**Background**

We rent cleaning machines to hotels and offices. Night staff are scarce, so we want a floor-mopping robot with a docking station. It should sweep, scrub and vacuum hard floors by itself and look after its own water and charge. Hired units are knocked, pushed about and returned dirty, and our depot turns them round in a day.

**Goals**

- Clean a path at least 350 mm wide, taking up litter and water in one pass.
- Carry 17 L of clean and 14 L of waste water.
- Run on 24 V. Scrub for 2.5 hours per charge at a mean draw of 384 W, and recharge within 3 hours.
- Travel at 0.8 m/s or more.
- Climb and hold on a 5 degree ramp with full tanks.
- Let hotel staff empty litter and change the main brushes without tools.
- Let the depot replace one damaged outer part at a time.
- Cost no more than EUR 4,500 to build, station included.

**Constraints**

- 1,500 sets a year.
- Pass a 700 mm doorway, turn round in a 1.2 m corridor, and cross 10 mm thresholds while cleaning.
- Docked robot, station and connections fit a niche 900 mm wide, 1,000 mm deep and 900 mm high.
- Robot and station together weigh at most 80 kg dry.
- Stop at stair edges, and at a touch of 50 N. Staff must be able to stop it by hand, and push it away with a dead battery.
- The building gives a G1/2 cold tap, a floor drain, and 100 to 240 V mains through an IEC C13 lead. No water may flow back into the main.
- Floors are wet and carry detergent. IEC 63327 applies.
- The maker has sheet-metal, machining, plastics and assembly departments. Regular suppliers cover castings, forgings, extrusions, rubber, springs, electronics, drives and surface treatment.

**Design reasoning**

**What one night asks of the machine**

2.5 hours at 384 W is 960 Wh, or 40 Ah at 24 V. Water adds 31 kg. For ramps I count the estimated 64 kg of robot and station as if it were all robot, so 95 kg. On 5 degrees that pulls with 95 × 9.81 × sin 5° = 81 N.

The doorway and corridor set the plan: about 600 mm long and 550 mm wide over the side brush.

**Turning in the corridor**

Two driven wheels share one axle near the rear, and a 75 mm caster leads. The robot turns about the middle of the axle. Its farthest point, the side brush, sweeps a radius of about 495 mm, so it needs 1.0 m.

A single steered drive wheel in front could turn as tightly. But its steering gear would take the litter boxes' room, and all the grip would hang on one tyre.

Hub motors of 165 mm diameter give 7 N m each. 2 × 7 / 0.0825 = 170 N, which leaves 89 N over the ramp for rolling and tool drag. Each shaft is clamped in a milled aluminium block under the chassis, so a wheel comes off downward with two screws.

**Two tanks under one lid**

The tanks stand one behind the other, each 172 × 382 × 326 mm. Stacked on the same floor area, 17 L would need only 128 mm of height, but the upper tank would bury the lower one's mouth. Waste tanks have to be rinsed, so both mouths lie under the lid.

Both are rotationally moulded in HDPE. At 1,500 a year the cost aim favours these cheap moulds over blow moulds. The process holds about 1%, so the tanks stand between rubber stops and under foam.

The blower draws 15 kPa. On a broad side that is 0.015 × 382 × 326 = 1,870 N, so two moulded tunnels tie the waste tank's sides together. Its mouth stands on a neck 18 mm high, which makes room for the float shut-off. The battery hangs low between the wheels.

**Litter and water in one pass**

Two rollers of 78 mm diameter turn against each other at 82 mm centres and throw litter up between them. A hood turns it forward into two boxes. Disc brushes would need about 200 mm of length for the same path, and a separate sweeper ahead of them.

Each roller has a 75 W motor at 3,000 rpm and a 48:16 toothed belt. That gives 1,000 rpm and about 0.68 N m, or 17 N at the bristle tips. Behind the wheels a curved squeegee with two rubber blades gathers the water for the blower.

Deck and squeegee each slide on two 12 mm rods in ball bushings, moved by a self-locking 200 N actuator through a float spring. A swinging arm would be simpler. But on a 200 mm arm, 8 mm of bristle wear would set one roller 82 × 8 / 200 = 3.3 mm lower than the other.

Guide wheels carry the deck once the bristles have worn by 8 mm. Its ski tips then still stand 15 mm above the floor.

**Meeting the station 8 mm off**

Guide pins that drag a full robot sideways would fight, even on a wet floor, tyre friction of up to 95 × 9.81 × 0.3 = 280 N. Instead the station's parts give way:

- The fill spout swivels in a rubber grommet, and a 36 mm funnel on the robot catches it.
- The drain's 50 mm bellows lands on a 76 mm flange.
- Contacts with 12 mm tips meet 30 mm pads.

The ports sit on the rear panel, above the tail, so a nose on the station reaches over the tail to them. Hoses leave at the station's side and keep the niche shallow. A steel partition separates water from mains parts.

**Stopping, and being pushed**

Spring-applied brakes of 8 N m hold 2 × 8 / 0.0825 = 194 N without power. A red knob at the rear frees both by cable. The wheels' and the tools' supply each pass two relays in series, one on each contact of the stop button.

Two cliff sensors look out 262 mm above the floor at 22 degrees, so they see it about 650 mm ahead of the caster's wheel. I estimate 570 mm for a stop from 1 m/s on a wet floor. Detergent could use up that margin, so the wheel driver is to cap the top speed at 0.8 m/s, a setting not in the model yet: at most 0.8 × 570 = 456 mm.

The bumper floats on four rubber mounts. Two switches report a touch, and four rubber stops are meant to take 6 J, which is 75 kg at 0.4 m/s. With one tank full the robot should weigh less. But it travels faster, so near people the lidar is to slow it to 0.4 m/s, which has yet to be programmed.

**A steel skeleton with loose skins**

A self-supporting moulded body would save parts, but one cracked corner would scrap it. So a shelf and a top frame stand on 18 mm aluminium posts over a 3 mm steel chassis, and the covers hang on them separately. Front and side shells pull off ball studs.

Except for the flat panel on the lid, these covers are injection moulded in ABS or PC-ABS, about 3 mm thick, with draft and cored screw bosses. In 1 mm steel the same skin would weigh 7.9 kg/m² instead of about 3.2. The hatch is symmetrical, so one mould serves both sides.

Sheet parts are laser-cut and bent, with pressed-in nuts; 1,500 a year doesn't repay press tools for such large pieces. Side plates near the wet brushes are stainless steel. The station's front panel and sides are ABS V0.

**Bought units, leads and hoses**

Motors, actuators, pump, valves, lidar, cameras, screen and charger are catalogue units. The 25 A charger restores 50 Ah in 2 hours plus taper.

Leads to the roller motors lie in a U that opens as the deck goes down. Stretch hoses of 25 mm bore follow both tools. Grommets line the chassis' cable holes. Each hatch switch joins the lead of the bumper switch on its side.

**Building and servicing it**

Hatch switches, wheels, skirts, bushings and actuators go on the chassis first. The brush deck is built on a bench and lifted in from below. Blower, bumper, battery, shelf and electronics follow, then the top frame and fixed covers. The tanks drop in from above before rails, ring and lid. Shells, caster, litter boxes and hatches come last.

For a brush change, staff lower the deck, pull the right hatch off its magnets, draw out the litter box, undo two thumb screws and take off the side plate. Both rollers then slide out. A switch behind each hatch cuts the tools' supply, so that no roller can catch a hand. It sits by the front magnet, because farther back the belt guards leave only 3.5 mm behind the chassis' flange, and just far enough back for the bumper's rear screws to pass it. Four screws let the battery down.

**Check against the brief**

- Path 350 mm: met, 390 mm of bristle. Pick-up in one pass: to be tested.
- Clean water 17 L: met. Even a tank 1% small holds it about 9 mm below the overflow.
- Waste 14 L: met. The float switch trips at about 14.7 L once pipes and tunnels are taken off; in a tank 1% small, with about 0.2 L of basket and fittings, at 0.98 × 14.7 - 0.2 = 14.2 L. Without the neck, switch and float shut-off would sit 18 mm lower, for 18 × 0.057 × 0.98 = 1.0 L less. The two are to be tested together.
- 24 V: met. 2.5 hours at 384 W: to be tested. A 40 Ah battery would have no reserve. The 50 Ah one still gives 0.8 × 50 × 24 = 960 Wh when aged, but rollers and blower at full rating would draw 400 W alone. Its case can't grow between deck and valves, but takes 70 round cells of 5 Ah, about 5 kg of its 7 kg.
- Recharge in 3 hours: to be tested for the taper.
- 0.8 m/s: met, the motors reach 1.0 m/s, and the planned cap leaves 0.8 m/s.
- Ramp: motor and brake torque suffice; wet grip is to be tested.
- Doorway 700 mm: met, 552 mm wide. Corridor 1.2 m: met, 1.0 m.
- Threshold: the deck's skis clear 10 mm. From rest the caster needs a push of 0.93 times its load to climb that, so it and the squeegee's 30 mm wheels are to be tested. The motors' rated 170 N manages only 170 / 0.93 = 183 N of load, and their short peak of 291 N manages 313 N only if the tyres grip, so a stalled robot would have to raise its squeegee, back off and take a run, which is to be tested too. That isn't cleaning, and from rest the driven wheels need a grip of 39.4 / 72.5 = 0.54 at the edge, against 0.3 wet. So this need stays open: to start on a grip of 0.3 the driven wheels would have to be about 475 mm across, so the buyer must be asked about bevelled thresholds.
- Niche 900 × 1,000 × 900 mm: met, about 750 × 850 × 790 mm with the lid shut.
- Mass up to 80 kg: met by the 64 kg estimate, in which the 50 Ah battery counts 7 kg.
- Stair edges and 50 N touch: to be tested. I expect 40 N at the bumper.
- Hand stop: met. Pushing with a dead battery: not shown. The knob frees the wheels, but tools that were down stay down and drag, because their actuators lock. That drag must be worked out, and the lifts given a hand release if it is too much.
- Tool-free litter: met. Tool-free brushes: to be tested. The deck must be lowered, which needs charge, and its side plate must then be shifted about 7 mm forward and passes under the hatch opening's upper edge with only 0.5 mm to spare, so the plate's top edge must come down.
- Single outer parts: met, but the screws of visor, bands, rear panel, skirts and tail cover are reached from inside, so tanks or wheels come off first, and the rear panel before the rear band.
- Tap, drain and mains: met. Backflow: a double check valve is fitted; approval is to be tested, as is IEC 63327. EN 1717 doesn't accept such a valve for fluid categories 4 and 5; if the tank's water counts as 4, the station needs at least a reduced-pressure-zone valve (type BA), and for 5 an air gap.
- Wet floors with detergent: to be tested for corrosion, as deck bridge and lift carrier are coated mild steel and the bushings bearing steel.
- Cost: not costed. Rotational moulds, bent sheet, the shared hatch and catalogue drives serve it.

Two other weak spots remain. The lidar hangs only 4 mm above the floating bumper, whose cap must be lowered if a knock lifts it that far. The caster is rated at 400 N, 43% of the 932 N counted for the ramp, so the balance must be weighed, nose down and braking included, and a stronger caster fitted if it carries more.

design.py (build123d, millimetres) builds the pieces and their assembly, and ends with product, the parts list, where each made piece names the folder of its shop programs. Its other words: bodies: what moves as one, the first standing still; joins: how the copies of a body hold; joints: a tree, each at 0 in the pose drawn; stops: copies that meet at the end of a range; couples: gears, screws, belts and cables; rolls: how it runs on the floor; cables: drawn only; order: each copy with the way it comes from, and how far; show: about six seconds of the product at work; along: threaded on before the wire is fixed; in_place: wound, tied or threaded where it sits; carries: the load of its use; yearly: how many are made in a year; spec: the ratings, loads, sizes and flows of such a product; drives: what moves each axis; tools: tool points with their payload. Part 1 of 5:

FILE: design.py
"""Commercial floor-cleaning robot, standing docked at its station. It faces -x, and its left side is -y."""

import functools
import math

from build123d import *


# ---- Skin: one leaning body, from which all covers are cut
WALL = 3
SEAM = 0.5
ROOT_R = WALL / 2  # in the inside corners of the mouldings
CLEARANCE, BELT_Z, CAP_Z, SLOT_Z = 45, 175, 212, 250  # lower edge, top of the skirts, top of the bumper cap, top of the lidar slot
RING_Z, RING_KNEE_Z, TOP_Z = 637, 650, 689
HALF_WIDTH, SIDE_LEAN = 268, 0.058  # at the belt line; per mm of height
FRONT_X, FRONT_LEAN, REAR_X = -295, 0.068, 208
FRONT_SEAM_X, REAR_SEAM_X, SLOT_END_X = -176, 120, -130
BOW_R, BOW_ANGLE, CORNER_R, REAR_R = 1000, 8.5, 92, 55
BAND_INSET, LIP_INSET = 11, 8.3  # the black band and the blue lip lie so far inside the blue shells
# Top edge and crease of the blue front shell, at even stations from its middle to the side seam
LIP_ZS = (453, 453, 453, 453, 453, 453, 455, 463, 483, 506, 526, 542, 555, 563, 568, 571)
CREASE_ZS = (412, 412, 412, 412, 412, 412, 413, 418, 435, 462, 488, 510, 526, 535, 540, 542)
BOW_STATIONS, CORNER_STATIONS, VISOR_END = 8, 6, 11.7
FOOT_WALLS = {13: 3.3, 14: 3.7, 15: 2.3}  # the front shell's lower rim thins toward the seam, so that its inner edge has 3 degrees of draft
REAR_CLOSE, REAR_CLOSE_INSIDE, REAR_EVEN_X = 0.035, 0.058, 152  # the rear's sides close in so much per mm; inside, by 3 degrees, so that the wall is full from that x on
REAR_LIP_Z, REAR_CREASE_Z, LAP = 595, 571, 7
SKIRT_Y, SKIRT_TOP_Y, SKIRT_REAR_Z, TAIL_Y, TAIL_X = 270, 268.5, 115, 204, 277
HATCH_X, HATCH_L, HATCH_Z = -94, 218, 123
MAGNET_DX, MAGNET_Z = 76, 114
HATCH_SWITCH, HATCH_SWITCH_D = (-150, 116), 9  # between the belt guard and the way of the bumper's rear screw
SONAR_Y, SONAR_Z, LENS_Z, HOOD_Z = 122, 608, 475, 609
LID_FRONT, LID_REAR, LID_Y, LID_Z = -181, 173, 193, 684
STOP_X, SCREEN_X, HANDLE_X = -145, -18, 130
HINGE_X, HINGE_Y, HINGE_Z, LID_OPEN = -194, 60, 681, 70
LIDAR_X, LIDAR_GAP = -262, 4  # its head stays so far over the floating bumper's cap
PORT_Y, FILL_Y, PORT_Z, CONTACT_Y, CONTACT_Z = 60, -73, 268, 45, 400
BUMPER_Y, BUMP_LAP, BUMP_TRAVEL = 264, 2, 12  # its sides lie 4.5 mm inside the skirts and hatches, and slide back behind them
REAR_LENS_Z, REAR_SONAR_Z, MAIN_SWITCH, RELEASE = 490, 545, (-90, 490), (90, 490)

# ---- Frame
CHASSIS_Z, CHASSIS_T, FLANGE_Y, CHASSIS_FRONT = 170, 3, 255, -278
FLOOR_Z = CHASSIS_Z + CHASSIS_T
FLANGE_FRONT, FLANGE_REAR, FRONT_FLANGE_W, FRONT_FLANGE_Z = -220, 150, 280, 137  # the side flanges reach forward to the caster
RELIEF_R = 8  # at the ends of the flanges that take the caster's load
SHEET_T, FRAME_T, SHELF_Z, FRAME_Z = 2, 3, 299, 633
TANK_Z, FRAME_TOP = SHELF_Z + FRAME_T, FRAME_Z + FRAME_T
CLINCH = {3: 4.2, 4: 5.4, 5: 6.4, 6: 8.7}  # holes for self-clinching nuts
CATCH_D, CATCH_GAP = 9, 3.5  # for the blue shells' ball studs: the catch's hole, and the gap from tab to boss
EAR_T = 1.5  # of the sensors' steel brackets
POST_D = 18
POSTS = [(x, s * 204) for x in (-110, 140) for s in (-1, 1)]
PROP = (-13, 0)
PLATE_X = -196
SHELF_TAB = dict(front=-257, side=242, rear=192)
FRAME_TAB = dict(front=-228, side=219, rear=183)
SHELL_BOSSES = [(s * 165, z) for s in (-1, 1) for z in (325, 385)]
VISOR_BOSSES = [(s * 176, z) for s in (-1, 1) for z in (562, 602)]
REAR_BOSSES = [(s * 150, z) for s in (-1, 1) for z in (325, 385)]
REAR_BAND_BOSSES = [(s * 150, 602) for s in (-1, 1)]
PANEL_XS, PANEL_LOW_Z, PANEL_HIGH_Z = (-145, 105), 325, 525
BAND_BOSSES = [(-70, 600), (70, 600)]
SKIRT_BOSSES, LEG_Z = [(-65, 150), (30, 150), (125, 150), (125, 115), (80, 68), (30, 60)], 51  # the lower three lie on a leg of the chassis
BUMPER_BOSSES, BUMPER_MOUNT_H = [(-255, -112), (-255, 112), (-160, -238), (-160, 238)], 20
MIDDLE_STOPS, STOP_H, OUTER_STOPS, OUTER_STOP_H = [(-40, 152), (40, 152)], 17, [(-115, 152), (115, 152)], 10
BUMPER_STOPS = MIDDLE_STOPS + OUTER_STOPS
BUMPER_SWITCHES, SWITCH_EAR, SWITCH_REACH = [(-246, -214, 225), (-273, 223.5, 135)], 9, 34  # x, y and the way that each plunger points
TAIL_HOLES = [(187, s * y) for s in (-1, 1) for y in (162, 188)]
ROOF_HOLES = [(-113, y) for y in (-232, 30, 232)]
ROOF_Z, ROOF_POSTS = SLOT_Z + 1, [(x, s * y) for x, y in ((-238, 60), (-222, 195)) for s in (-1, 1)]
PLATE_FEET = [(-213, -113), (-213, 113)]
RAIL_HOLES, RING_HOLES = [(-75, 204), (105, 204)], [(-75, 184), (105, 184)]
BOARD_Z, BOARD_L, BOARD_W, BOARD_T = 410, 200, 160, 1.6
BOARD_HOLES = [(u, v) for u in (-94, 0, 94) for v in (-74, 0, 74)]
# The board's sockets: the edge that each faces out of, and its y or z along that edge
SOCKETS = {"wheels": ("low", -74), "charge": ("low", -48), "battery": ("low", -22), "deck lift": ("low", 12), "rear lift": ("low", 23), "sweep": ("low", 36.6), "scrub": ("low", 51.8), "blower": ("low", 67), "side brush": ("low", 83),
           "wheel bus": ("left", 348), "brakes": ("left", 360), "pump": ("left", 370), "left bumper": ("left", 380), "left cliff": ("left", 392), "front floor": ("left", 424), "waste level": ("left", 455),
           "valve": ("right", 348), "diverter": ("right", 358), "right bumper": ("right", 368), "right cliff": ("right", 380), "rear floor": ("right", 393), "clean level": ("right", 424), "rear sonar": ("right", 440), "light": ("right", 455),
           "left sonar": ("top", -78), "computer": ("top", -30), "pad heat": ("top", 29), "release": ("top", 42), "stop": ("top", 55), "right sonar": ("top", 78)}
COMPUTER_Z, COMPUTER_EAR = 560, 82
SPEAKER_X, SPEAKER_Y = -182, -204
SPEAKER_HOLES = [(SPEAKER_X - 11, SPEAKER_Y), (SPEAKER_X + 11, SPEAKER_Y)]
# The cliff sensors look out through the lidar slot and meet the floor 650 mm ahead of the caster.
# A stop from 1 m/s, tanks full and tools down, takes 570 mm on a wet floor with a friction of 0.3, 0.1 s of delay included
CLIFF_X, CLIFF_Y, CLIFF_DIP, CLIFF_SPLAY, CLIFF_EARS = -235, 110, 22, 10, [(15, -17), (15, 17)]
FLOOR_SENSORS = [(-245, -175), (169, 140)]  # one finds carpet, the other an edge behind the wheels

# ---- Running gear
AXLE_X, WHEEL_D, WHEEL_W, WHEEL_Y, AXLE_D = 113, 165, 48, 187, 15
AXLE_Z, AXLE_FLAT = WHEEL_D / 2, 6
RELEASE_ARM, RELEASE_IN = 48, 30  # a brake's release cable ends so far behind the axle, and inboard of the wheel's middle
BLOCK_L, BLOCK_W, BLOCK_Y, BLOCK_PITCH, CAP_T = 70, 28, 144, 46, 14
BLOCK_Z = AXLE_Z - AXLE_FLAT + 0.5
CASTER_X, CASTER_D, TRAIL, CASTER_Z, CASTER_PITCH, BRIDGE_T = -242, 75, 24, 103, (46, 76), 5
BRIDGE_HOLES = [(CASTER_X + dx, s * 87) for dx in (-22, 22) for s in (-1, 1)]
BATTERY_X, BATTERY_L, BATTERY_W, BATTERY_TOP = 80, 90, 206, 245
STRAP_X, STRAP_GAP, TRAY_XS, TRAY_HOLE_Y = 50, 2, (68, 104), 119

# ---- Brush deck and squeegee, both raised while the robot is docked
# Each lift lowers its tool until it cleans, and a spring lets it ride 22 mm or more over a bump
DECK_RAISE, DECK_STROKE, LIFT_RAISE, LIFT_STROKE = 23, 33, 50, 58
PILE = 8  # new bristles reach so far below the guide wheels; the lift follows their wear by the roller motors' current
DECK_X, DECK_Y, DECK_Z, DECK_T, CARRIER_Z = -65, 205, 118, 3, 109
ROLLER_D, ROLLER_L, ROLLER_DX = 78, 400, 41
ROLLER_Z = DECK_RAISE + ROLLER_D / 2
ROLLER_XS = (DECK_X - ROLLER_DX, DECK_X + ROLLER_DX)
MOTOR_DX, MOTOR_DZ, BELT_TAKE_UP = 16, 81, 1.5  # centres for a 264-3M belt
MOTOR_XS, MOTOR_Z = (ROLLER_XS[0] - MOTOR_DX, ROLLER_XS[1] + MOTOR_DX), ROLLER_Z + MOTOR_DZ
BELT_SPAN = math.hypot(MOTOR_DX, MOTOR_DZ)
PULLEY_TEETH, PINION_TEETH, BELT_PITCH = 48, 16, 3  # HTD 3M
PLATE_Y = DECK_Y + SHEET_T
HOUSING_PCD, MOTOR_PCD, GUARD_EAR = 41, 28, (28, 66)
CHEEK_HOLES = [(DECK_X - 11, DECK_Z + 17), (DECK_X + 11, DECK_Z + 17)]
HOOD_BOSSES = [(DECK_X + dx, y) for dx in (-27, 27) for y in (-135, 135)]
GUIDE_WHEEL_D, RAIL_Z, RAIL_W = 30, 34, 22
SKI_X, SKI_RISE, SKI_ANGLE = -180, 12, 20  # each rail's tip is bent up, and lifts the deck over a step of 12 mm even on worn bristles
SKI_FOOT = SKI_X + SKI_RISE / math.tan(math.radians(SKI_ANGLE))
GUIDE_WHEEL_Z = DECK_RAISE + PILE + GUIDE_WHEEL_D / 2
BOX_FRONT, BOX_REAR, BOX_Z, BOX_SILL, BOX_TOP, BOX_RAIL_X, NOTCH_R = -196, -148, 50, 88, 104.5, -158, 72
HOOD_LOW_Z, HOOD_REAR_Z, SPRAY_X, SPRAY_Y, SPRAY_INLET_Y = 48, 109, -18, 185, -80
HOSE_BORE, HOSE_OD, WATER_BORE, WATER_OD = 25, 31, 8, 12  # suction and drain hoses, water hoses; each tail has its hose's bore
DUCT, DUCT_TAIL, DUCT_SWAY = (ROLLER_XS[0], -44), 15, 24  # its hose swings so far aft in the chassis as the deck goes down
DUCT_BOW = [(-93, 211, 64), (-28, 263, 14)]  # x, z and slope of that hose: its slack keeps the bend at three diameters over the whole stroke
BRUSH_X, BRUSH_Y, BRUSH_R, BRUSH_PCD = -250, 203, 80, 31
LIFT_X, ROD_Y, ROD_D = 165, 92, 12
BUSH_D, BUSH_LOW, BUSH_TOP, BUSH_EAR, BUSH_FLANGE, ACTUATOR_EAR, SPRING_L = 21, 147, 204, 16, 6, 24, 50
LIFTS = (DECK_X, LIFT_X)
SQUEEGEE_CX, SQUEEGEE_R, SQUEEGEE_W, SQUEEGEE_ARC = -348, 603, 26, 24.5
BLADE_T, BLADE_H, BAND_T, BAND_H = 3, 42, 1, 20
SQUEEGEE_TOP, BOLT_Z, BOLT_ANGLES, HANGER_ANGLE = LIFT_RAISE + BLADE_H, 79, (-22, -13, -4.5, 4.5, 13, 22), 6.5
BLADE_PRESS = 3  # two wheels take the load once the blades have bent so far
SUPPORT_X, SUPPORT_Y, SUPPORT_Z = 203, 113, LIFT_RAISE + BLADE_PRESS + GUIDE_WHEEL_D / 2

# ---- Tanks and plumbing
# The tanks come out of their moulds within 1%, so they stand between rubber stops and under foam
TANK_L, TANK_W, TANK_H, TANK_WALL, TANK_EDGE = 172, 382, 326, 5, 10
TANK_TOP, TANK_PAD_T = TANK_Z + TANK_H, 12
RIM_L, RIM_W, RIM_H = 146, 326, 18  # the neck that lifts the waste tank's mouth between the rails
CLEAN_X, WASTE_X = -101, 75
TANK_STOPS = [(x, s * 192) for x in (-188, -13, 162) for s in (-1, 1)]
FILLER_D, MOUTH_L, MOUTH_W, LATCH_Y = 90, 100, 266, 146
PIPE_D, BARB_D, CONNECTOR_HOLE = 32, 20, 42.5
G_QUARTER, G_HALF, G_THREE_QUARTERS, G_ONE_AND_QUARTER = 13.157, 20.955, 26.441, 41.91  # ISO 228 pipe threads
SUCTION, AIR, OVERFLOW = (93, DUCT[1]), (WASTE_X, 154), (-106, 150)
# The waste tank stays in the robot, and is rinsed through its mouth. It has two outlets, flush with its floor: the station's valve, and a hose behind the left panel that drains it by hand
DRAINS = DRAIN, HAND_DRAIN = [(122, PORT_Y), (66, -128)]
SPIGOT_BORE, SPIGOT_LOW, RISER_Y, RISER_TOP, CLIP_Z = 21, 281, -217.5, 576, 500
BARBS = FILL, SUPPLY = [(-55, -115), (-45, -160)]
SUCTION_TOP, AIR_TOP, PIPE_LOW, OVERFLOW_TOP, OVERFLOW_LOW = 608, 586, 280, 615, 160
LEVEL_SENSOR, FULL_X, FULL_Z = (-55, 115), 30, 577
DIVERTER_Z, DIVERTER_X, DIVERTER_FRONT = 267, 164, SUCTION[0] - 18
FAN_FEET = [(AIR[0] + 57 * math.cos(math.radians(a)), AIR[1] + 57 * math.sin(math.radians(a))) for a in (25, 115, 205)]
SILENCER_X, SILENCER_Y, SILENCER_EAR = -42, 177, 50
PUMP_X, PUMP_Y, PUMP_EAR = -53, -185, 28
DRIVER_X, DRIVER_Y, DRIVER_EAR = 66, -200, 53
VALVE_HOLES, DIVERTER_HOLES = ([(173, y - 12), (173, y + 12)] for y in (PORT_Y, DUCT[1]))

# ---- Station
STATION_X, STATION_BACK, STATION_Y, STATION_SIDE_Y = 294, 512, 174, 190
STATION_Z, STATION_TOP, STATION_R, STATION_T = 66, 768, 42, 1.5
COVER_LOW, DOCK_Y, DOCK_LOW, DOCK_TOP = 110, 143, 150, 698
NOSE_X, FLANGE_D, FLANGE_T, BELLOWS_D = 236, 76, 5, 50  # the robot may stand 8 mm off, sideways or in height
CUP_X, PIVOT_HOLE, PIVOT_LIP = NOSE_X + 22, 22, 2.5  # the fill spout swivels in a grommet at the bottom of a cup
FEET = [(x, s * 149) for x in (333, 491) for s in (-1, 1)]
STATION_TAB_Y = 172
SIDE_XS, SIDE_ZS, PARTITION_Z = (322, 494), (158, 320, 528, 690), 335
PLINTH_BOSS, (FRONT_BOSSES, BACK_BOSSES) = (SIDE_XS[0], 100), ([(x, z) for z in SIDE_ZS] for x in SIDE_XS)
DOCK_STUDS, PLINTH_STUDS = [(s * 155, z) for s in (-1, 1) for z in (DOCK_LOW + 40, (DOCK_LOW + DOCK_TOP) / 2, DOCK_TOP - 40)], [(-120, 126), (120, 126)]
DOOR_HOLES = [(s * 147, z) for s in (-1, 1) for z in (120, 705)]
BACK_HOLES = [(y, z) for z in (STATION_Z + 14, STATION_TOP - 16) for y in (-100, 100)]
CHARGER_Y, CHARGER_Z, CHARGER_EAR = 65, 520, 122
OUTLET, INLET, MAINS = (368, 104), (421, 108), (449, 406)
STATION_STOP = (424, -136)
EARTH, BOND, BACK_BOND, DOOR_BOND, COVER_BOND = (470, -40), (470, 60), (70, 104), (100, 200), (440, 100)  # earth studs
DRAIN_PLATE, TAP = (OUTLET[0], -414), (465, -396, 706)

ADD, CUT = Mode.ADD, Mode.SUBTRACT
X, Y, Z = Vector(1, 0, 0), Vector(0, 1, 0), Vector(0, 0, 1)
AXES = {"x": X, "y": Y, "z": Z}
BOSS_D, PILOT_D = 8.4, 3.2  # for ST3.9 thread-forming screws


# ---- Features that the pieces share. Along x a sketch is (y, z), along y it is (x, z), along z it is (x, y).
def spot(axis, u, v, w):
    return Vector({"x": (w, u, v), "y": (u, w, v), "z": (u, v, w)}[axis])


def polar(r, degrees, u=0, v=0):
    return u + r * math.cos(math.radians(degrees)), v + r * math.sin(math.radians(degrees))


def sketch(axis, corners, w):
    """A face through corners (u, v) or (u, v, radius)."""
    points, arcs = [spot(axis, c[0], c[1], w) for c in corners], []
    for k, (p, c) in enumerate(zip(points, corners)):
        if len(c) < 3 or not c[2]:
            arcs.append((p, None, p))
            continue
        a, b = (points[k - 1] - p).normalized(), (points[(k + 1) % len(points)] - p).normalized()
        half = math.radians(a.get_angle(b)) / 2
        run = c[2] / math.tan(half)
        arcs.append((p + a * run, p + (a + b).normalized() * (c[2] / math.sin(half) - c[2]), p + b * run))
    edges = []
    for (start, middle, end), following in zip(arcs, arcs[1:] + arcs[:1]):
        if middle is not None:
            edges.append(Edge.make_three_point_arc(start, middle, end))
        if (following[0] - end).length > 1e-5:
            edges.append(Edge.make_line(end, following[0]))
    return Face(Wire(edges))


def shrunk(corners, by):
    """The outline that lies so far inside."""
    points = [Vector(c[0], c[1]) for c in corners]
    hand = math.copysign(1, sum(points[k - 1].cross(p).Z for k, p in enumerate(points)))
    out = []
    for k, (p, c) in enumerate(zip(points, corners)):
        a, b = (p - points[k - 1]).normalized(), (points[(k + 1) % len(points)] - p).normalized()
        q = p + (Z.cross(a) + Z.cross(b)) * (hand * by / (1 + a.dot(b)))
        out.append((q.X, q.Y, c[2] - by * hand * math.copysign(1, a.cross(b).Z) if len(c) > 2 and c[2] else 0))
    return out


def box(u0, u1, v0, v1, r=0):
    return [(u0, v0, r), (u1, v0, r), (u1, v1, r), (u0, v1, r)]


def around(u, v, du, dv, r=0):
    return box(u - du / 2, u + du / 2, v - dv / 2, v + dv / 2, r)


def slot(u, v, du, dv):
    return around(u, v, du, dv, min(du, dv) / 2)


def strip(a, b, width):
    """The outline of a rib from a to b."""
    way = math.degrees(math.atan2(b[1] - a[1], b[0] - a[0]))
    return [polar(width / 2, way + turn, *end) for end, turn in ((a, -90), (b, -90), (b, 90), (a, 90))]


def vee(u, root, tip, rise):
    """The section of a rib whose flanks rise so much for each millimetre; they have draft as the rib grows."""
    half = 0.3 + abs(tip - root) / rise
    return [(u - half, root), (u + half, root), (u + 0.3, tip), (u - 0.3, tip)]


def hexagon(across_flats):
    return [polar(across_flats / math.sqrt(3), 60 * k) for k in range(6)]


def both_sides(corners):
    """An outline that is symmetric about v = 0, from its half on the plus side."""
    return corners + [(c[0], -c[1], *c[2:]) for c in corners[::-1] if c[1]]


def lofted(axis, sections):
    return Solid.make_loft([sketch(axis, corners, w).outer_wire() for w, corners in sections], ruled=True)


def trued(loft):
    """A loft with true planes for its flat faces."""
    return Solid(Shell([Face(face.outer_wire()) if face.is_planar else face for face in loft.faces()]))


def slab(axis, corners, a, b, draft=0):
    """A sketch extruded from a to b; with draft (degrees) it narrows toward b."""
    if draft:
        return lofted(axis, [(a, corners), (b, shrunk(corners, abs(b - a) * math.tan(math.radians(draft))))])
    return Solid.extrude(sketch(axis, corners, a), AXES[axis] * (b - a))


def pin(axis, at, d, a, b, draft=0):
    """A cylinder from a to b; with draft it narrows toward b."""
    plane = Plane(spot(axis, at[0], at[1], a), z_dir=AXES[axis] * (b - a))
    if draft:
        return Solid.make_cone(d / 2, d / 2 - abs(b - a) * math.tan(math.radians(draft)), abs(b - a), plane)
    return Solid.make_cylinder(d / 2, abs(b - a), plane)


def bar(a, b, d, d_end=None):
    a, b = Vector(a), Vector(b)
    plane = Plane(a, z_dir=b - a)
    return Solid.make_cone(d / 2, d_end / 2, (b - a).length, plane) if d_end else Solid.make_cylinder(d / 2, (b - a).length, plane)


def pad(axis, corners, a, b, draft=0):
    add(slab(axis, corners, a, b, draft))


def pocket(axis, corners, a, b, draft=0):
    add(slab(axis, corners, a, b, draft), mode=CUT)


def studs(axis, places, d, a, b, draft=0):
    add([pin(axis, at, d, a, b, draft) for at in places])


def holes(axis, places, d, a, b, draft=0):
    add([pin(axis, at, d, a, b, draft) for at in places], mode=CUT)


def spun(profile, mode=ADD):
    """A profile (radius, z) revolved about z."""
    revolve(sketch("y", profile, 0), Axis.Z, mode=mode)


def rims(shape, axis, *levels):
    """The edges that lie in those planes across the axis."""
    way = AXES[axis]
    return [edge for edge in shape.edges() if any(all(abs((edge @ s).dot(way) - w) < 0.001 for s in (0, 0.3, 1)) for w in levels)]


def eased(tool, r, axis, *levels):
    """A body that will hollow a piece, with its edges in those planes rounded."""
    return tool.fillet(r, rims(tool, axis, *levels))


def folded(axis, path, a, b, t, radii=None):
    """A strip of sheet along its middle line, from a to b wide; the inside radius is one thickness unless given."""
    points, sides = [Vector(p) for p in path], ([], [])
    for k, p in enumerate(points):
        before = (p - points[k - 1] if k else points[1] - p).normalized()
        after = (points[k + 1] - p).normalized() if k < len(points) - 1 else before
        turn = before.cross(after).Z
        for side, way in zip(sides, (1, -1)):
            q = p + (Z.cross(before) + Z.cross(after)) * (way * t / 2 / (1 + before.dot(after)))
            side.append((q.X, q.Y, ((radii[k - 1] if radii else t) + t * (turn * way < 0)) if abs(turn) > 1e-6 else 0))
    pad(axis, sides[0] + sides[1][::-1], a, b)


def tab(axis, face, middle, width, z, t, end, way=0):
    """A tab of a level plate (underside at z), bent up or down to end; its outer face stands at face on that axis."""
    way = way or math.copysign(1, face)
    folded("y" if axis == "x" else "x", [(face - way * 12, z + t / 2), (face - way * t / 2, z + t / 2), (face - way * t / 2, end)], middle - width / 2, middle + width / 2, t)


def mirrored(piece):
    with BuildPart() as p:
        add(mirror(piece, about=Plane.XZ, mode=Mode.PRIVATE))
    return p.part


def facing(point, way, x_dir=None):
    """The place of a piece whose z axis points that way."""
    return Plane(Vector(point), x_dir=x_dir, z_dir=Vector(way)).location


# ---- The skin
def side_y(z, inset=0):
    return HALF_WIDTH - (z - BELT_Z) * SIDE_LEAN - inset


def seam_x(z):
    return FRONT_SEAM_X + (z - SLOT_Z) * FRONT_LEAN


def bow_x(y, z, inset=0):
    """The front: an arc that runs out straight toward the corners."""
    on_arc = min(abs(y), BOW_R * math.sin(math.radians(BOW_ANGLE)))
    return FRONT_X + (z - SLOT_Z) * FRONT_LEAN + inset + BOW_R - math.sqrt(BOW_R**2 - on_arc**2) + (abs(y) - on_arc) * math.tan(math.radians(BOW_ANGLE))


def corner(z):
    """The centre of the front corner, and the y at which it leaves the bow."""
    y = side_y(z) - 0.4 - CORNER_R
    start = y + CORNER_R * math.sin(math.radians(BOW_ANGLE))
    return bow_x(start, z) + CORNER_R * math.cos(math.radians(BOW_ANGLE)), y, start


def front_x(y, z, inset=0):
    cx, cy, start = corner(z)
    return bow_x(y, z, inset) if abs(y) < start - 2 else cx - math.sqrt((CORNER_R - inset) ** 2 - (abs(y) - cy) ** 2)


def skin_point(station, z, inset):
    """Stations run round the front and on along the side; negative ones lie on the left."""
    s, (cx, cy, start) = abs(station), corner(z)
    last = BOW_STATIONS + CORNER_STATIONS
    if s <= BOW_STATIONS:
        y = (start - inset * math.sin(math.radians(BOW_ANGLE))) * s / BOW_STATIONS
        x = bow_x(y, z, inset)
    elif s <= last:
        x, y = polar(CORNER_R - inset, 180 - BOW_ANGLE - (88 - BOW_ANGLE) * (s - BOW_STATIONS) / CORNER_STATIONS, cx, cy)
    else:
        x, y = seam_x(z) + (REAR_SEAM_X - SEAM - seam_x(z)) * (s - last - 1) / 10, side_y(z, inset)
    return Vector(x, math.copysign(y, station), z)


def lip_z(station):
    s, last = abs(station), len(LIP_ZS) - 1
    if s >= last:
        return LIP_ZS[-1] + (REAR_LIP_Z - LIP_ZS[-1]) * (s - last) / 10
    return LIP_ZS[int(s)] + (LIP_ZS[int(s) + 1] - LIP_ZS[int(s)]) * (s % 1)


def rounded_plan(front, half, rear, front_r, rear_r, bow_r=BOW_R):
    slope = math.radians(BOW_ANGLE)
    tip = front - bow_r * (1 / math.cos(slope) - 1)
    return both_sides([(tip, 0, bow_r), (tip + half * math.tan(slope), half, front_r), (rear, half, rear_r)])


def plan(z, inset):
    return rounded_plan(bow_x(0, z, inset), side_y(z, inset), REAR_X - inset, CORNER_R - inset, REAR_R - inset, BOW_R - inset)


def skin(inset):
    return lofted("z", [(z, plan(z, inset)) for z in (BELT_Z, RING_Z)])


def wrapped(stations, section):
    """A wall lofted round the skin; section gives its (inset, z) corners at a station."""
    return Solid.make_loft([Wire.make_polygon([skin_point(s, z, inset) for inset, z in section(s)]) for s in stations])


def shell_section(low, crease, lip, foot=WALL):
    return [(0, low), (0, crease), (LIP_INSET, lip), (BAND_INSET - 0.3, lip + 0.3), (WALL, crease - 0.5), (foot, low)]


def band_section(station):
    low, top = lip_z(station) - LAP, RING_Z - SEAM
    return [(BAND_INSET, low), (BAND_INSET, top), (BAND_INSET + WALL, top), (BAND_INSET + WALL, low)]


def bosses(axis, places, seat, wall_at, way):
    """Screw bosses from their seat into a wall that lies that way, cored down to it; wall_at gives its inner face."""
    add([pin(axis, at, BOSS_D, seat, wall_at(*at) + way * 1.4, -0.8) for at in places])
    add([pin(axis, at, PILOT_D, seat, wall_at(*at) + way * 0.3, 0.55) for at in places], mode=CUT)


def vent(u0, v0, columns, rows, width, length, pitch, upright=True):
    """Staggered slots: columns across the slots, rows along them."""
    out = []
    for i in range(columns):
        for j in range(rows - i % 2):
            across, along = i * pitch, (j + i % 2 / 2) * (length + 3.5)
            out.append(slot(u0 + across, v0 + along, width, length) if upright else slot(u0 + along, v0 + across, length, width))
    return out


# ---- Covers
def cooling_slots():
    return [slab("y", s, 225, 275) for s in vent(-226, 356, 11, 4, 1.8, 14, 4.2)]


def make_front_shell(vented=True):
    last = len(LIP_ZS) - 1
    with BuildPart() as p:
        add(wrapped(range(-last, last + 1), lambda s: shell_section(SLOT_Z, CREASE_ZS[abs(s)], LIP_ZS[abs(s)], FOOT_WALLS.get(abs(s), WALL))))
        bosses("x", SHELL_BOSSES, SHELF_TAB["front"] - CATCH_GAP, lambda y, z: front_x(y, z, WALL), -1)
        if vented:
            add(cooling_slots(), mode=CUT)
    return p.part


SONAR_EARS = [(-16, -27), (16, -27)]
SONAR_SEAT, LENS_SEAT, HOOD_SEAT = -240.5, -257, -248
LENS_EARS, HOOD_EARS = [(-22, 0), (22, 0)], [(-40, 574), (40, 574)]
HOOD_WINDOW = slot(0, HOOD_Z - 9, 80, 9)
HOOD_ROWS = [(-251, 104, -26, 25), (-257, 83, -20.6, 20.3), (-263.5, 70, -14.7, 15.1), (-270, 62, -8.8, 10), (-277, 57, -2.5, 4.5)]  # x, half width, and lower and upper edge from HOOD_Z


def hood(by):
    """The depth camera looks down from it at the floor ahead; its flanks blend into the visor."""
    return Solid.make_loft([sketch("x", box(by - half, half - by, HOOD_Z + low + by, HOOD_Z + high - by, 3 - by), x + WALL * by).outer_wire() for x, half, low, high in HOOD_ROWS])


def make_visor():
    inner = lambda y, z: front_x(y, z, BAND_INSET + WALL)
    with BuildPart() as p:
        add(wrapped([VISOR_END * k / 12 for k in range(-12, 13)], band_section))
        add(hood(0) - skin(BAND_INSET + 1.5))
        fillet([edge for edge in p.edges(Select.LAST) if all(abs(at.X - bow_x(at.Y, at.Z, BAND_INSET)) < 0.2 for at in (edge @ 0, edge @ 1))], ROOT_R)
        add(eased(hood(1), ROOT_R, "x", HOOD_ROWS[-1][0] + WALL), mode=CUT)
        bosses("x", VISOR_BOSSES, FRAME_TAB["front"], inner, -1)
        bosses("x", [(s * SONAR_Y + u, SONAR_Z + v) for s in (-1, 1) for u, v in SONAR_EARS], SONAR_SEAT, inner, -1)
        bosses("x", [(u, LENS_Z + v) for u, v in LENS_EARS], LENS_SEAT, inner, -1)
        bosses("x", HOOD_EARS, HOOD_SEAT, inner, -1)
        add([slab("x", s, -245, -280, -1) for s in (slot(-SONAR_Y, SONAR_Z, 56, 33), slot(SONAR_Y, SONAR_Z, 56, 33), HOOD_WINDOW)], mode=CUT)
        holes("x", [(0, LENS_Z)], 20, -262, -280, -1)
        holes("x", [(0, LENS_Z)], 19, -266.5, -272, -45)  # the lens lies in a cone
    return p.part


@functools.cache
def make_right_panel():
    ends = [(15.02, CREASE_ZS[-1], LIP_ZS[-1]), (25, REAR_CREASE_Z, REAR_LIP_Z)]
    with BuildPart() as p:
        add(Solid.make_loft([Wire.make_polygon([skin_point(s, z, inset) for inset, z in shell_section(BELT_Z + SEAM, crease, lip)]) for s, crease, lip in ends], ruled=True))
        pocket("y", [(-200, 160), (SLOT_END_X + 3, 160), (SLOT_END_X - 2, SLOT_Z, 8), (-200, SLOT_Z)], 250, 280)  # end of the lidar slot
        for z, seat in ((PANEL_LOW_Z, SHELF_TAB["side"]), (PANEL_HIGH_Z, FRAME_TAB["side"])):
            bosses("y", [(x, z) for x in PANEL_XS], seat + CATCH_GAP, lambda x, z: side_y(z, WALL), 1)
    return p.part


def make_left_panel():
    return mirrored(make_right_panel())


@functools.cache
def make_right_band():
    first = VISOR_END + 0.03
    with BuildPart() as p:
        add(wrapped([first, 12.8, 14, *range(15, 26)], band_section))
        bosses("y", BAND_BOSSES, FRAME_TAB["side"], lambda x, z: side_y(z, BAND_INSET + WALL), 1)
        add([slab("y", s, 205, 245) for s in vent(-202, 562, 10, 3, 1.8, 14.5, 4) + vent(-206, 571, 1, 2, 1.8, 14.5, 4) if s[0][1] > 553 + (s[0][0] + 203) * 0.42], mode=CUT)  # speaker vent
        # the stepped seam of the service door, its grip and its catch, sunk into the face
        face = [(side_y(z, BAND_INSET + 0.8), z) for z in (560, 640)]
        layer = slab("x", [*face, (260, 640), (260, 560)], -160, 130)
        door = [(-149, 640), (-149, 628), (-137, 628), (-137, 604), (-151, 604), (-153, 562), (-151.5, 562), (-149.5, 602.5), (-135.5, 602.5), (-135.5, 629.5), (-147.5, 629.5), (-147.5, 640)]
        marks = [slab("y", door, 220, 250), slab("y", box(-15, 62, 614, 645, 5), 220, 250) - slab("y", box(-13.5, 60.5, 615.5, 646, 3.5), 220, 250), slab("y", box(107, 124, 604, 627, 3), 220, 250)]
        add([m & layer for m in marks], mode=CUT)
        add(slab("y", box(113, 124, 605, 626), 220, 250) & Pos(0, -0.8, 0) * layer, mode=CUT)
    return p.part


def make_left_band():
    return mirrored(make_right_band())


def rear_plan(z, inset, start, close=REAR_CLOSE):
    """The rear of the skin; its sides close in behind the seam."""
    y = lambda x: side_y(z, inset) - (x - REAR_SEAM_X) * REAR_CLOSE - (x - REAR_EVEN_X) * (close - REAR_CLOSE)
    return both_sides([(start, y(start)), (REAR_X - inset, y(REAR_X - inset), REAR_R - inset)])


def rear_wall(outside, inside, close=REAR_CLOSE):
    return trued(lofted("z", [(z, rear_plan(z, inset, REAR_SEAM_X)) for inset, z in outside])) - trued(lofted("z", [(z, rear_plan(z, inset, REAR_SEAM_X - 5, close)) for inset, z in inside]))


REAR_SEAT, SOCKET_THREAD, KNOB_D, RELEASE_EARS = REAR_X - 13, 20, 46, [(0, -34), (0, 34)]
REAR_EARS = [(y + u, z + v) for (y, z), places in (((0, REAR_LENS_Z), LENS_EARS), ((0, REAR_SONAR_Z), SONAR_EARS), (RELEASE, RELEASE_EARS)) for u, v in places]
PAD_WINDOW, CARRIER_EARS = (132, 52), [(u, v) for u in (-74, 74) for v in (-20, 20)]


def make_rear_panel():
    low, inner = FLOOR_Z + WALL + SEAM, lambda y, z: REAR_X - WALL
    with BuildPart() as p:
        add(rear_wall([(0, low), (0, REAR_CREASE_Z), (LIP_INSET, REAR_LIP_Z)], [(WALL, low), (WALL, REAR_CREASE_Z - 0.5), (BAND_INSET - 0.3, REAR_LIP_Z)], REAR_CLOSE_INSIDE))
        bosses("x", REAR_BOSSES, SHELF_TAB["rear"], inner, 1)
        bosses("x", REAR_EARS, REAR_SEAT, inner, 1)
        # drain and fill ports, main switch, brake release, camera, the window of the contact carrier and ultrasonic unit
        for places, d in (([(PORT_Y, PORT_Z)], 28), ([(FILL_Y, PORT_Z)], SOCKET_THREAD + 0.5), ([(0, REAR_LENS_Z), MAIN_SWITCH], 20), ([RELEASE], KNOB_D + 1), ([(u, CONTACT_Z + v) for u, v in CARRIER_EARS], 4.5)):
            holes("x", places, d, REAR_X - 4, REAR_X + 1)
        pocket("x", around(0, CONTACT_Z, *PAD_WINDOW, 8), REAR_X - 4, REAR_X + 1)
        pocket("x", slot(0, REAR_SONAR_Z, 56, 33), REAR_X - 4, REAR_X + 1)
    return p.part


LIGHT_Y, LIGHT_Z, LIGHT_H, LIGHT_SEAM_X = 212, 618, 14, 144
LIGHT_EARS = [(-90, 602), (90, 602)]
REAR_BAND_Z = REAR_LIP_Z - LAP + 4


def make_rear_band():
    zs = (REAR_BAND_Z, RING_Z - SEAM)
    with BuildPart() as p:
        add(rear_wall([(BAND_INSET, z) for z in zs], [(BAND_INSET + WALL, z) for z in zs], REAR_CLOSE_INSIDE))
        for z, way, spans in ((zs[0], 1, ((-260, -6), (6, 260))), (zs[1], -1, ((-260, 260),))):  # draft on both rims; the lower one keeps a pad for the gate
            add([slab("y", [(REAR_X, z + way * 1.05), (110, z + way * 0.05), (110, z - way), (REAR_X, z - way)], *span) for span in spans], mode=CUT)
        for s in (-1, 1):  # the seam of the tail light's surround is a step
            step = lambda z: [(x, s * (side_y(z, BAND_INSET) - by)) for x, by in ((LIGHT_SEAM_X, 1.6), (REAR_X, 2.5), (REAR_X, -5), (LIGHT_SEAM_X, -5))]
            add(lofted("z", [(z, step(z)) for z in (580, 640)]), mode=CUT)
        bosses("x", REAR_BAND_BOSSES + LIGHT_EARS, FRAME_TAB["rear"], lambda y, z: REAR_X - BAND_INSET - WALL, 1)
        pocket("x", slot(0, LIGHT_Z, 2 * LIGHT_Y, LIGHT_H), 160, REAR_X, -0.6)
    return p.part


def lid_plan(by=0):
    return shrunk(rounded_plan(LID_FRONT, LID_Y, LID_REAR, 52, 32), by)


def make_top_ring():
    crown, knee, ceiling = rounded_plan(-199, 207, 188, 62, 42), RING_KNEE_Z - 1.5, TOP_Z - WALL
    well = rounded_plan(LID_FRONT - 3, LID_Y + 1, LID_REAR + 1, 53, 33)
    grip = lambda by: lofted("z", [(RING_KNEE_Z + 4, box(160, 195.5 - by, -150 + by, 150 - by, 8)), (TOP_Z + 5 - by, box(175 + by, 194 - by, -100 + by, 100 - by, 8 - by))])
    with BuildPart() as p:
        add(lofted("z", [(RING_Z, plan(RING_Z, 9)), (RING_KNEE_Z, plan(RING_KNEE_Z, 10)), (TOP_Z, crown)]))
        add(grip(0))  # raised grip for pushing by hand
        room = lofted("z", [(RING_Z, plan(RING_Z, 12.2)), (knee, plan(RING_KNEE_Z, 13.2)), (ceiling, shrunk(crown, 2))])
        room = eased(room, ROOT_R, "z", knee, ceiling) + grip(WALL)
        add(room - slab("z", shrunk(well, -WALL), LID_Z - WALL, TOP_Z + 9, -1), mode=CUT)
        pocket("z", well, LID_Z, TOP_Z + 9, -1)
        pocket("z", shrunk(well, 16), LID_Z - WALL - 1, LID_Z + 1)
        holes("z", RAIL_HEADS, 4.5, LID_Z - WALL - 1, LID_Z + 1)
    return p.part


SCREEN_L, SCREEN_W, SCREEN_T = 184, 310, 11  # 13.3 inch module, 166 x 294 active
HINGE_HOLES = [(x, s * HINGE_Y) for x in (-150, -131) for s in (-1, 1)]
HANDLE = around(HANDLE_X, 0, 38, 110, 6)


def make_lid():
    top, floor = LID_Z + WALL, LID_Z + 2 * WALL - SCREEN_T
    with BuildPart() as p:
        pad("z", lid_plan(), LID_Z, top)
        pad("z", around(SCREEN_X, 0, SCREEN_L + 7, SCREEN_W + 7, 6), LID_Z, floor - WALL, 1)
        pocket("z", around(SCREEN_X, 0, SCREEN_L + 1, SCREEN_W + 1, 3), top, floor, 1)
        pocket("z", around(SCREEN_X - 60, 0, 30, 60, 8), floor - WALL, floor)  # screen lead
        pocket("z", shrunk(HANDLE, WALL), LID_Z, top)
        studs("z", [(STOP_X, 0)], 36, LID_Z, LID_Z - 4, 1)  # keeps the stop button's nut
        pocket("z", [(STOP_X + u, v) for u, v in hexagon(27.1)], LID_Z, LID_Z - 4, -0.6)
        holes("z", [(STOP_X, 0)], 22.5, LID_Z, top)
        holes("z", RAIL_HEADS, 10, LID_Z, top)
        holes("z", HINGE_HOLES, 4.5, LID_Z, top)
        holes("z", HINGE_HOLES, 9.2, top, top - 2.35, 45)
    return p.part


def make_top_panel():
    """The stop button's bezel and the pull's rim hold it, so it lifts off the hinge screws"""
    with BuildPart() as p:
        pad("z", lid_plan(), 0, WALL)
        pocket("z", around(SCREEN_X, 0, SCREEN_L + 1, SCREEN_W + 1, 3), 0, WALL)
        pocket("z", shrunk(HANDLE, WALL - 1), 0, WALL)
        holes("z", [(STOP_X, 0)], 23, 0, WALL)
    return p.part


def skirt_y(z):
    return SKIRT_Y + (SKIRT_TOP_Y - SKIRT_Y) * (z - CLEARANCE) / (BELT_Z - CLEARANCE)


POCKET_Z, EYE_HOLES, EYE_LEAD = 179, [(-292, -44), (-292, 44)], (-298, 0)


def make_bumper():
    # the right corner bulges forward over the side brush
    outline = [(-100, -BUMPER_Y), (-289.5, -BUMPER_Y, 80), (-317, 0, 1000), (-303.5, 128, 50), (-318, 168, 80), (-315, BUMPER_Y, 50), (-100, BUMPER_Y)]
    foot = SKIRT_TOP_Y - SKIRT_Y
    eye = lambda by: lofted("z", [(POCKET_Z - by, box(-330, -282 + by, -64 - by, 64 + by, 3 + by)), (CAP_Z + 1, box(-330, -277 + by, -84 - by, 84 + by, 3 + by))])
    hatch, end, seat = HATCH_X - HATCH_L / 2 + 1 + BUMP_LAP, SLOT_END_X + BUMP_LAP, FLOOR_Z + BUMPER_MOUNT_H
    with BuildPart() as p:
        add(lofted("z", [(CLEARANCE, shrunk(outline, foot)), (BELT_Z, outline), (CAP_Z, shrunk(outline, 12))]))
        room = lofted("z", [(CLEARANCE, shrunk(outline, foot + WALL - 0.4)), (BELT_Z - 0.5, shrunk(outline, WALL + 0.4)), (CAP_Z - WALL, shrunk(outline, 14.2))]) - eye(WALL)
        add(room.fillet(ROOT_R, [edge for edge in rims(room, "z", CAP_Z - WALL, POCKET_Z - WALL) if edge.center().X < -101]), mode=CUT)
        add(eased(eye(0), 1, "z", POCKET_Z), mode=CUT)
        # its ends lean by 4 degrees behind hatch and skirt
        pocket("y", [(hatch - 1, 40), (-90, 40), (-90, 220), (end - 1, 220), (end + 6, HATCH_Z + 1), (hatch + 5, HATCH_Z + 1, 7)], -280, 280)
        pocket("z", box(SLOT_END_X + 3 - BUMP_TRAVEL, -90, 13.5 - BUMPER_Y, BUMPER_Y - 13.5, 3), CAP_Z - 10, CAP_Z + 1, -1)  # clears the slot's back wall
        for x in (-262, -254):  # ribs behind the side brush's corner
            add(lofted("z", [(z, vee(x, BUMPER_Y - root, BUMPER_Y - tip, 4)) for z, root, tip in ((CLEARANCE + 2, 0, 2.5), (BELT_Z - 0.5, 2, 7.5), (CAP_Z - 2, 13, 18))]))
        studs("z", BUMPER_BOSSES, 10, seat, CAP_Z - 1.5, -0.6)  # for the inserts of its rubber mounts
        holes("z", BUMPER_BOSSES, 5, seat, seat + 9)
        holes("z", BUMPER_BOSSES, 4.8, seat + 9, CAP_Z - WALL + 0.3, 0.6)
        holes("z", EYE_HOLES, 3.4, POCKET_Z - WALL, POCKET_Z)
        holes("z", [EYE_LEAD], 10, POCKET_Z - WALL, POCKET_Z)
    return p.part


@functools.cache
def make_right_skirt():
    section = lambda z, by: [(-140, skirt_y(z) - by), (REAR_X - 2 - by, skirt_y(z) - by, REAR_R - by), (REAR_X + 1 - by, 190), (-140, 190)]
    hatch = HATCH_X + HATCH_L / 2 + SEAM
    profile = [(SLOT_END_X + 4.1, HATCH_Z + SEAM), (hatch, HATCH_Z + SEAM, 7), (hatch, CLEARANCE), (88, CLEARANCE, 70), (152, SKIRT_REAR_Z, 40), (220, SKIRT_REAR_Z), (220, BELT_Z), (SLOT_END_X + 1.4, BELT_Z)]
    with BuildPart() as p:
        add(lofted("z", [(z, section(z, 0)) for z in (40, 180)]))
        add(lofted("z", [(z, section(z, WALL)) for z in (40, 180)]), mode=CUT)
        add(slab("y", profile, SKIRT_Y + 1, TAIL_Y + SEAM, 0.7), mode=Mode.INTERSECT)
        for a, b in zip(SKIRT_BOSSES, SKIRT_BOSSES[1:] + SKIRT_BOSSES[1:2]):  # ribs tie each boss to the next
            pad("y", strip(a, b, 1.8), SKIRT_TOP_Y - 1, FLANGE_Y + 3, 1)
        bosses("y", SKIRT_BOSSES, FLANGE_Y, lambda x, z: skirt_y(z) - WALL, 1)
    return p.part


def make_left_skirt():
    return mirrored(make_right_skirt())


def make_hatch():
    """As on the right side; turned half round, it fits the left."""
    half = HATCH_L / 2 - 0.5
    section = [(skirt_y(z), z) for z in (CLEARANCE, HATCH_Z)] + [(skirt_y(z) - WALL, z) for z in (HATCH_Z, CLEARANCE + 0.1)]
    lip = half - BUMP_LAP - BUMP_TRAVEL - 2
    magnets = [(-MAGNET_DX, MAGNET_Z), (MAGNET_DX, MAGNET_Z)]
    with BuildPart() as p:
        pad("x", section, -half - 1, half + 1)
        add(slab("y", [(-half, 40), (half, 40), (half, HATCH_Z - 0.3, 6.5), (-half, HATCH_Z - 0.3, 6.5)], SKIRT_Y + 1, SKIRT_Y - 16, 1), mode=Mode.INTERSECT)
        pad("y", box(-lip, lip, CLEARANCE + 0.4, CLEARANCE + 2.8), SKIRT_Y - 2, SKIRT_Y - 15, 1)
        studs("y", magnets, 14.4, FLANGE_Y, SKIRT_Y - 2.5, -1)
        holes("y", magnets, 10.1, FLANGE_Y, FLANGE_Y + 3)
        holes("y", magnets, 8.4, FLANGE_Y + 3, SKIRT_Y - 3.8, 1)
    return p.part


def make_tail_cover():
    outline = both_sides([(170, TAIL_Y), (246, TAIL_Y, 25), (TAIL_X + 5, 0, 330)])
    crown = both_sides([(170, TAIL_Y - 4), (224, TAIL_Y - 4, 20), (TAIL_X - 19, 0, 300)])
    knee, top = 149, FLOOR_Z + WALL
    with BuildPart() as p:
        add(lofted("z", [(SKIRT_REAR_Z, outline), (knee + 1, shrunk(outline, 0.7)), (top, crown)]))
        add(eased(lofted("z", [(SKIRT_REAR_Z, shrunk(outline, WALL)), (knee, shrunk(outline, 3.7)), (FLOOR_Z, shrunk(crown, 2))]), ROOT_R, "z", FLOOR_Z), mode=CUT)
        pocket("y", [(160, 110), (206, 110), (202, CHASSIS_Z - 2), (198, CHASSIS_Z - 2), (197.7, FLOOR_Z + 0.01), (178, FLOOR_Z + 0.01), (178, 180), (160, 180)], -210, 210)
        fillet(rims(p.part, "z", knee), WALL)
        pocket("z", box(170, 200, -125, 125, 6), FLOOR_Z - 1, top + 1)
        holes("z", TAIL_HOLES, 4.5, FLOOR_Z - 1, top)
    return p.part


# ---- Frame; the threads in its sheet are clinch nuts
def ears(u, v, du=0, dv=0):
    return [(u - du, v - dv), (u + du, v + dv)]


BLOCK_HOLES = [at for s in (-1, 1) for at in ears(AXLE_X, s * BLOCK_Y, BLOCK_PITCH / 2)]
RODS = [(x, s * ROD_Y) for x in LIFTS for s in (-1, 1)]
BUSH_HOLES = [at for x, y in RODS for at in ears(x, y, BUSH_EAR)]
ACTUATOR_HOLES = [at for x in LIFTS for at in ears(x, 0, ACTUATOR_EAR)]

SILENCER_HOLES, PUMP_HOLES, DRIVER_HOLES = ears(SILENCER_X, SILENCER_Y, 0, SILENCER_EAR), ears(PUMP_X, PUMP_Y, 0, PUMP_EAR), ears(DRIVER_X, DRIVER_Y, DRIVER_EAR)
STRAP_HOLES, TRAY_HOLES = ears(STRAP_X, 0, 0, TRAY_HOLE_Y), [at for x in TRAY_XS for at in ears(x, 0, 0, TRAY_HOLE_Y)]
TOP_MOUNTS = TAIL_HOLES + ROOF_HOLES + BUSH_HOLES + ACTUATOR_HOLES + FAN_FEET + SILENCER_HOLES + PUMP_HOLES + DRIVER_HOLES
RAIL_FEET, RAIL_HEADS = ([(x, s * y) for x, y in places for s in (-1, 1)] for places in (RAIL_HOLES, RING_HOLES))
CASTER_HOLES = [(CASTER_X + u * CASTER_PITCH[0] / 2, v * CASTER_PITCH[1] / 2) for u in (-1, 1) for v in (-1, 1)]
HINGE_FEET = [(HINGE_X - 14, s * HINGE_Y + dy) for s in (-1, 1) for dy in (-20, 20)]
SWITCH_HOLES = [polar(SWITCH_EAR, way + turn, x, y) for x, y, way in BUMPER_SWITCHES for turn in (-90, 90)]
DECK_WAY, WHEEL_WAY, EYE_WAY, FRAME_WAY = (DECK_X, -128), (142, -116), (-255, 0), (-205, 115)  # cable ways
LEFT_WAY, RIGHT_WAY, REAR_WAY = (-205, -175), (-205, 232), (158, 118)
BOWDEN_WAYS = ears(AXLE_X + RELEASE_ARM, 0, 0, WHEEL_Y - RELEASE_IN)
WIDE_WAYS, NARROW_WAYS = [DECK_WAY, WHEEL_WAY, (SPRAY_X, SPRAY_INLET_Y)], [EYE_WAY, LEFT_WAY, RIGHT_WAY, REAR_WAY, *BOWDEN_WAYS]
SHELF_WAYS = [around(-208, 0, 30, 188, 6), around(-212, -146, 22, 36, 6), around(-212, 146, 22, 36, 6)]


def make_chassis():
    edge, through = FLANGE_Y - 7, (CHASSIS_Z, FLOOR_Z)
    with BuildPart() as p:
        pad("z", [(CHASSIS_FRONT, -160), (CHASSIS_FRONT + 6, -220, 45), (FLANGE_FRONT - RELIEF_R, -edge), (196, -edge, 45), (196, -64), (146, -64, 18), (146, -24, 18), (196, -24), (196, edge, 45), (CHASSIS_FRONT - 16, edge, 34), (CHASSIS_FRONT - 16, 180, 8), (CHASSIS_FRONT, 180, 6)], *through)
        tab("x", CHASSIS_FRONT - 7, 0, FRONT_FLANGE_W, CHASSIS_Z, CHASSIS_T, FRONT_FLANGE_Z)  # spreads the caster's load
        for s in (-1, 1):
            tab("y", s * FLANGE_Y, (FLANGE_FRONT + FLANGE_REAR) / 2, FLANGE_REAR - FLANGE_FRONT, CHASSIS_Z, CHASSIS_T, LEG_Z)
            holes("z", [(FLANGE_FRONT - RELIEF_R, s * edge), (CHASSIS_FRONT, s * (FRONT_FLANGE_W / 2 + RELIEF_R))], 2 * RELIEF_R, *through)
        hatchway = [(FLANGE_FRONT, 40), (20, 40), (20, MAGNET_Z - 7, 6), (-30, MAGNET_Z - 7), (-30, 126, 6), (-142, 126, 6), (-142, MAGNET_Z - 7), (-180, MAGNET_Z - 7), (FLANGE_FRONT, FRONT_FLANGE_Z)]
        for outline in (hatchway, [(40, 40), (160, 40), (160, 139), (78, LEG_Z, 40), (40, LEG_Z)]):  # what is left is a leg behind each skirt
            pocket("y", outline, -FLANGE_Y, FLANGE_Y)
        holes("y", SKIRT_BOSSES, 4.5, -FLANGE_Y, FLANGE_Y)
        holes("y", [HATCH_SWITCH], HATCH_SWITCH_D, -FLANGE_Y, FLANGE_Y)
        holes("x", BUMPER_STOPS, CLINCH[4], CHASSIS_FRONT - 7, CHASSIS_FRONT)
        pocket("z", around(BATTERY_X, 0, BATTERY_L + 3, BATTERY_W + 3, 1), *through)
        add([slab("z", slot(SILENCER_X - 30 + 12 * k, SILENCER_Y, 6, 56), *through) for k in range(4)], mode=CUT)  # the exhaust leaves downward
        pocket("z", slot(DUCT[0] + DUCT_SWAY / 2, DUCT[1], 38 + DUCT_SWAY, 38), *through)
        for places, d in ((POSTS + [PROP], 6.6), (BLOCK_HOLES, 9), (BRIDGE_HOLES, CLINCH[6]), (BUMPER_BOSSES, 4.5), (STRAP_HOLES + TRAY_HOLES, CLINCH[5]), (RODS + [(x, 0) for x in LIFTS], BUSH_D + 0.3), ([(BRUSH_X, BRUSH_Y)], 44),
                          ([OVERFLOW], 38), (TOP_MOUNTS + FLOOR_SENSORS + SWITCH_HOLES, CLINCH[4]), (WIDE_WAYS, 24), (NARROW_WAYS, 14)):
            holes("z", places, d, *through)
    return p.part


def make_shelf():
    through = (SHELF_Z, TANK_Z)
    with BuildPart() as p:
        pad("z", both_sides([(SHELF_TAB["front"] + 7, SHELF_TAB["side"] - 7, 55), (SHELF_TAB["rear"] - 7, SHELF_TAB["side"] - 7, 45)]), *through)
        for s in (-1, 1):
            tab("x", SHELF_TAB["front"], s * SHELL_BOSSES[-1][0], 24, SHELF_Z, FRAME_T, SHELL_BOSSES[-1][1] + 10)
            tab("x", SHELF_TAB["rear"], s * REAR_BOSSES[-1][0], 24, SHELF_Z, FRAME_T, REAR_BOSSES[-1][1] + 10)
            for x in PANEL_XS:
                tab("y", s * SHELF_TAB["side"], x, 24, SHELF_Z, FRAME_T, PANEL_LOW_Z + 10)
        holes("x", SHELL_BOSSES, CATCH_D, SHELF_TAB["front"], 0)
        holes("x", REAR_BOSSES, 4.5, 0, SHELF_TAB["rear"])
        holes("y", [(x, PANEL_LOW_Z) for x in PANEL_XS], CATCH_D, -SHELF_TAB["side"], SHELF_TAB["side"])
        pocket("z", box(-160, -55, -85, 85, 15), *through)
        add([slab("z", way, *through) for way in SHELF_WAYS], mode=CUT)
        pocket("z", around(HAND_DRAIN[0], RISER_Y - 20, 38, 78, 18), *through)  # the drain hose swings out through this notch
        for places, d in ((POSTS + [PROP] + ROOF_POSTS, 6.6), ([SUCTION, AIR, OVERFLOW], 64), (DRAINS, 52), (BARBS + [LEVEL_SENSOR], 34), (VALVE_HOLES + DIVERTER_HOLES, 4.5), (PLATE_FEET + TANK_STOPS, CLINCH[4])):
            holes("z", places, d, *through)
    return p.part


def make_top_frame():
    through = (FRAME_Z, FRAME_TOP)
    with BuildPart() as p:
        pad("z", box(FRAME_TAB["front"] + 7, FRAME_TAB["rear"] - 7, 7 - FRAME_TAB["side"], FRAME_TAB["side"] - 7, 24), *through)
        for s in (-1, 1):
            tab("x", FRAME_TAB["front"], s * VISOR_BOSSES[-1][0], 22, FRAME_Z, FRAME_T, VISOR_BOSSES[0][1] - 10)
            tab("x", FRAME_TAB["rear"], s * REAR_BAND_BOSSES[-1][0], 24, FRAME_Z, FRAME_T, REAR_BAND_BOSSES[0][1] - 10)
            for x, z in BAND_BOSSES + [(x, PANEL_HIGH_Z) for x in PANEL_XS]:
                tab("y", s * FRAME_TAB["side"], x, 26, FRAME_Z, FRAME_T, z - 10)
        holes("x", VISOR_BOSSES, 4.5, FRAME_TAB["front"], 0)
        holes("x", REAR_BAND_BOSSES, 4.5, 0, FRAME_TAB["rear"])
        for places, d in ((BAND_BOSSES, 4.5), ([(x, PANEL_HIGH_Z) for x in PANEL_XS], CATCH_D)):
            holes("y", places, d, -FRAME_TAB["side"], FRAME_TAB["side"])
        pocket("z", box(CLEAN_X - TANK_L / 2 - 2.5, WASTE_X + TANK_L / 2 + 2.5, -TANK_W / 2 - 5, TANK_W / 2 + 5, 20), *through)
        for places, d in ((POSTS, 6.6), (RAIL_FEET, CLINCH[4]), (HINGE_FEET + SPEAKER_HOLES, 4.5), ([FRAME_WAY], 14)):
            holes("z", places, d, *through)
    return p.part


LOWER_POST_L, UPPER_POST_L, ROOF_POST_L = SHELF_Z - FLOOR_Z, FRAME_Z - TANK_Z, SHELF_Z - ROOF_Z - SHEET_T
BAR_TAP, BAR_CHAMFER = 16, 0.5


def tapped_bar(d, length):
    """M6 in both ends."""
    r, c, depth = d / 2, BAR_CHAMFER, BAR_TAP
    with BuildPart() as p:
        spun([(0, 0), (r - c, 0), (r, c), (r, length - c), (r - c, length), (0, length)])
        for end, way in ((0, 1), (length, -1)):
            spun([(0, end), (3, end), (3, end + way * depth), (2.5, end + way * depth), (2.5, end + way * (depth + 3)), (0, end + way * (depth + 4.5))], CUT)
    return p.part


def make_lower_post():
    return tapped_bar(POST_D, LOWER_POST_L)


def make_upper_post():
    return tapped_bar(POST_D, UPPER_POST_L)


def make_roof_post():
    return tapped_bar(POST_D, ROOF_POST_L)


def make_tank_rail():
    """Holds both tanks down through a foam pad, and carries the top ring."""
    low, high = FRAME_TOP + SHEET_T / 2, LID_Z - WALL - SHEET_T / 2
    middle = (RAIL_HOLES[0][0] + RAIL_HOLES[1][0]) / 2
    with BuildPart() as p:
        folded("x", [(213, low), (167, low), (167, high), (191, high)], RAIL_HOLES[0][0] - middle - 15, RAIL_HOLES[1][0] - middle + 15, SHEET_T)
        holes("z", [(x - middle, y) for x, y in RAIL_HOLES], 4.5, FRAME_TOP, FRAME_TOP + SHEET_T)
        holes("z", [(x - middle, y) for x, y in RING_HOLES], CLINCH[4], high - 1, high + 1)
    return p.part


BOARD_STUDS = [(-u, BOARD_Z + v) for u, v in BOARD_HOLES]
COMPUTER_HOLES = ears(0, COMPUTER_Z, COMPUTER_EAR)
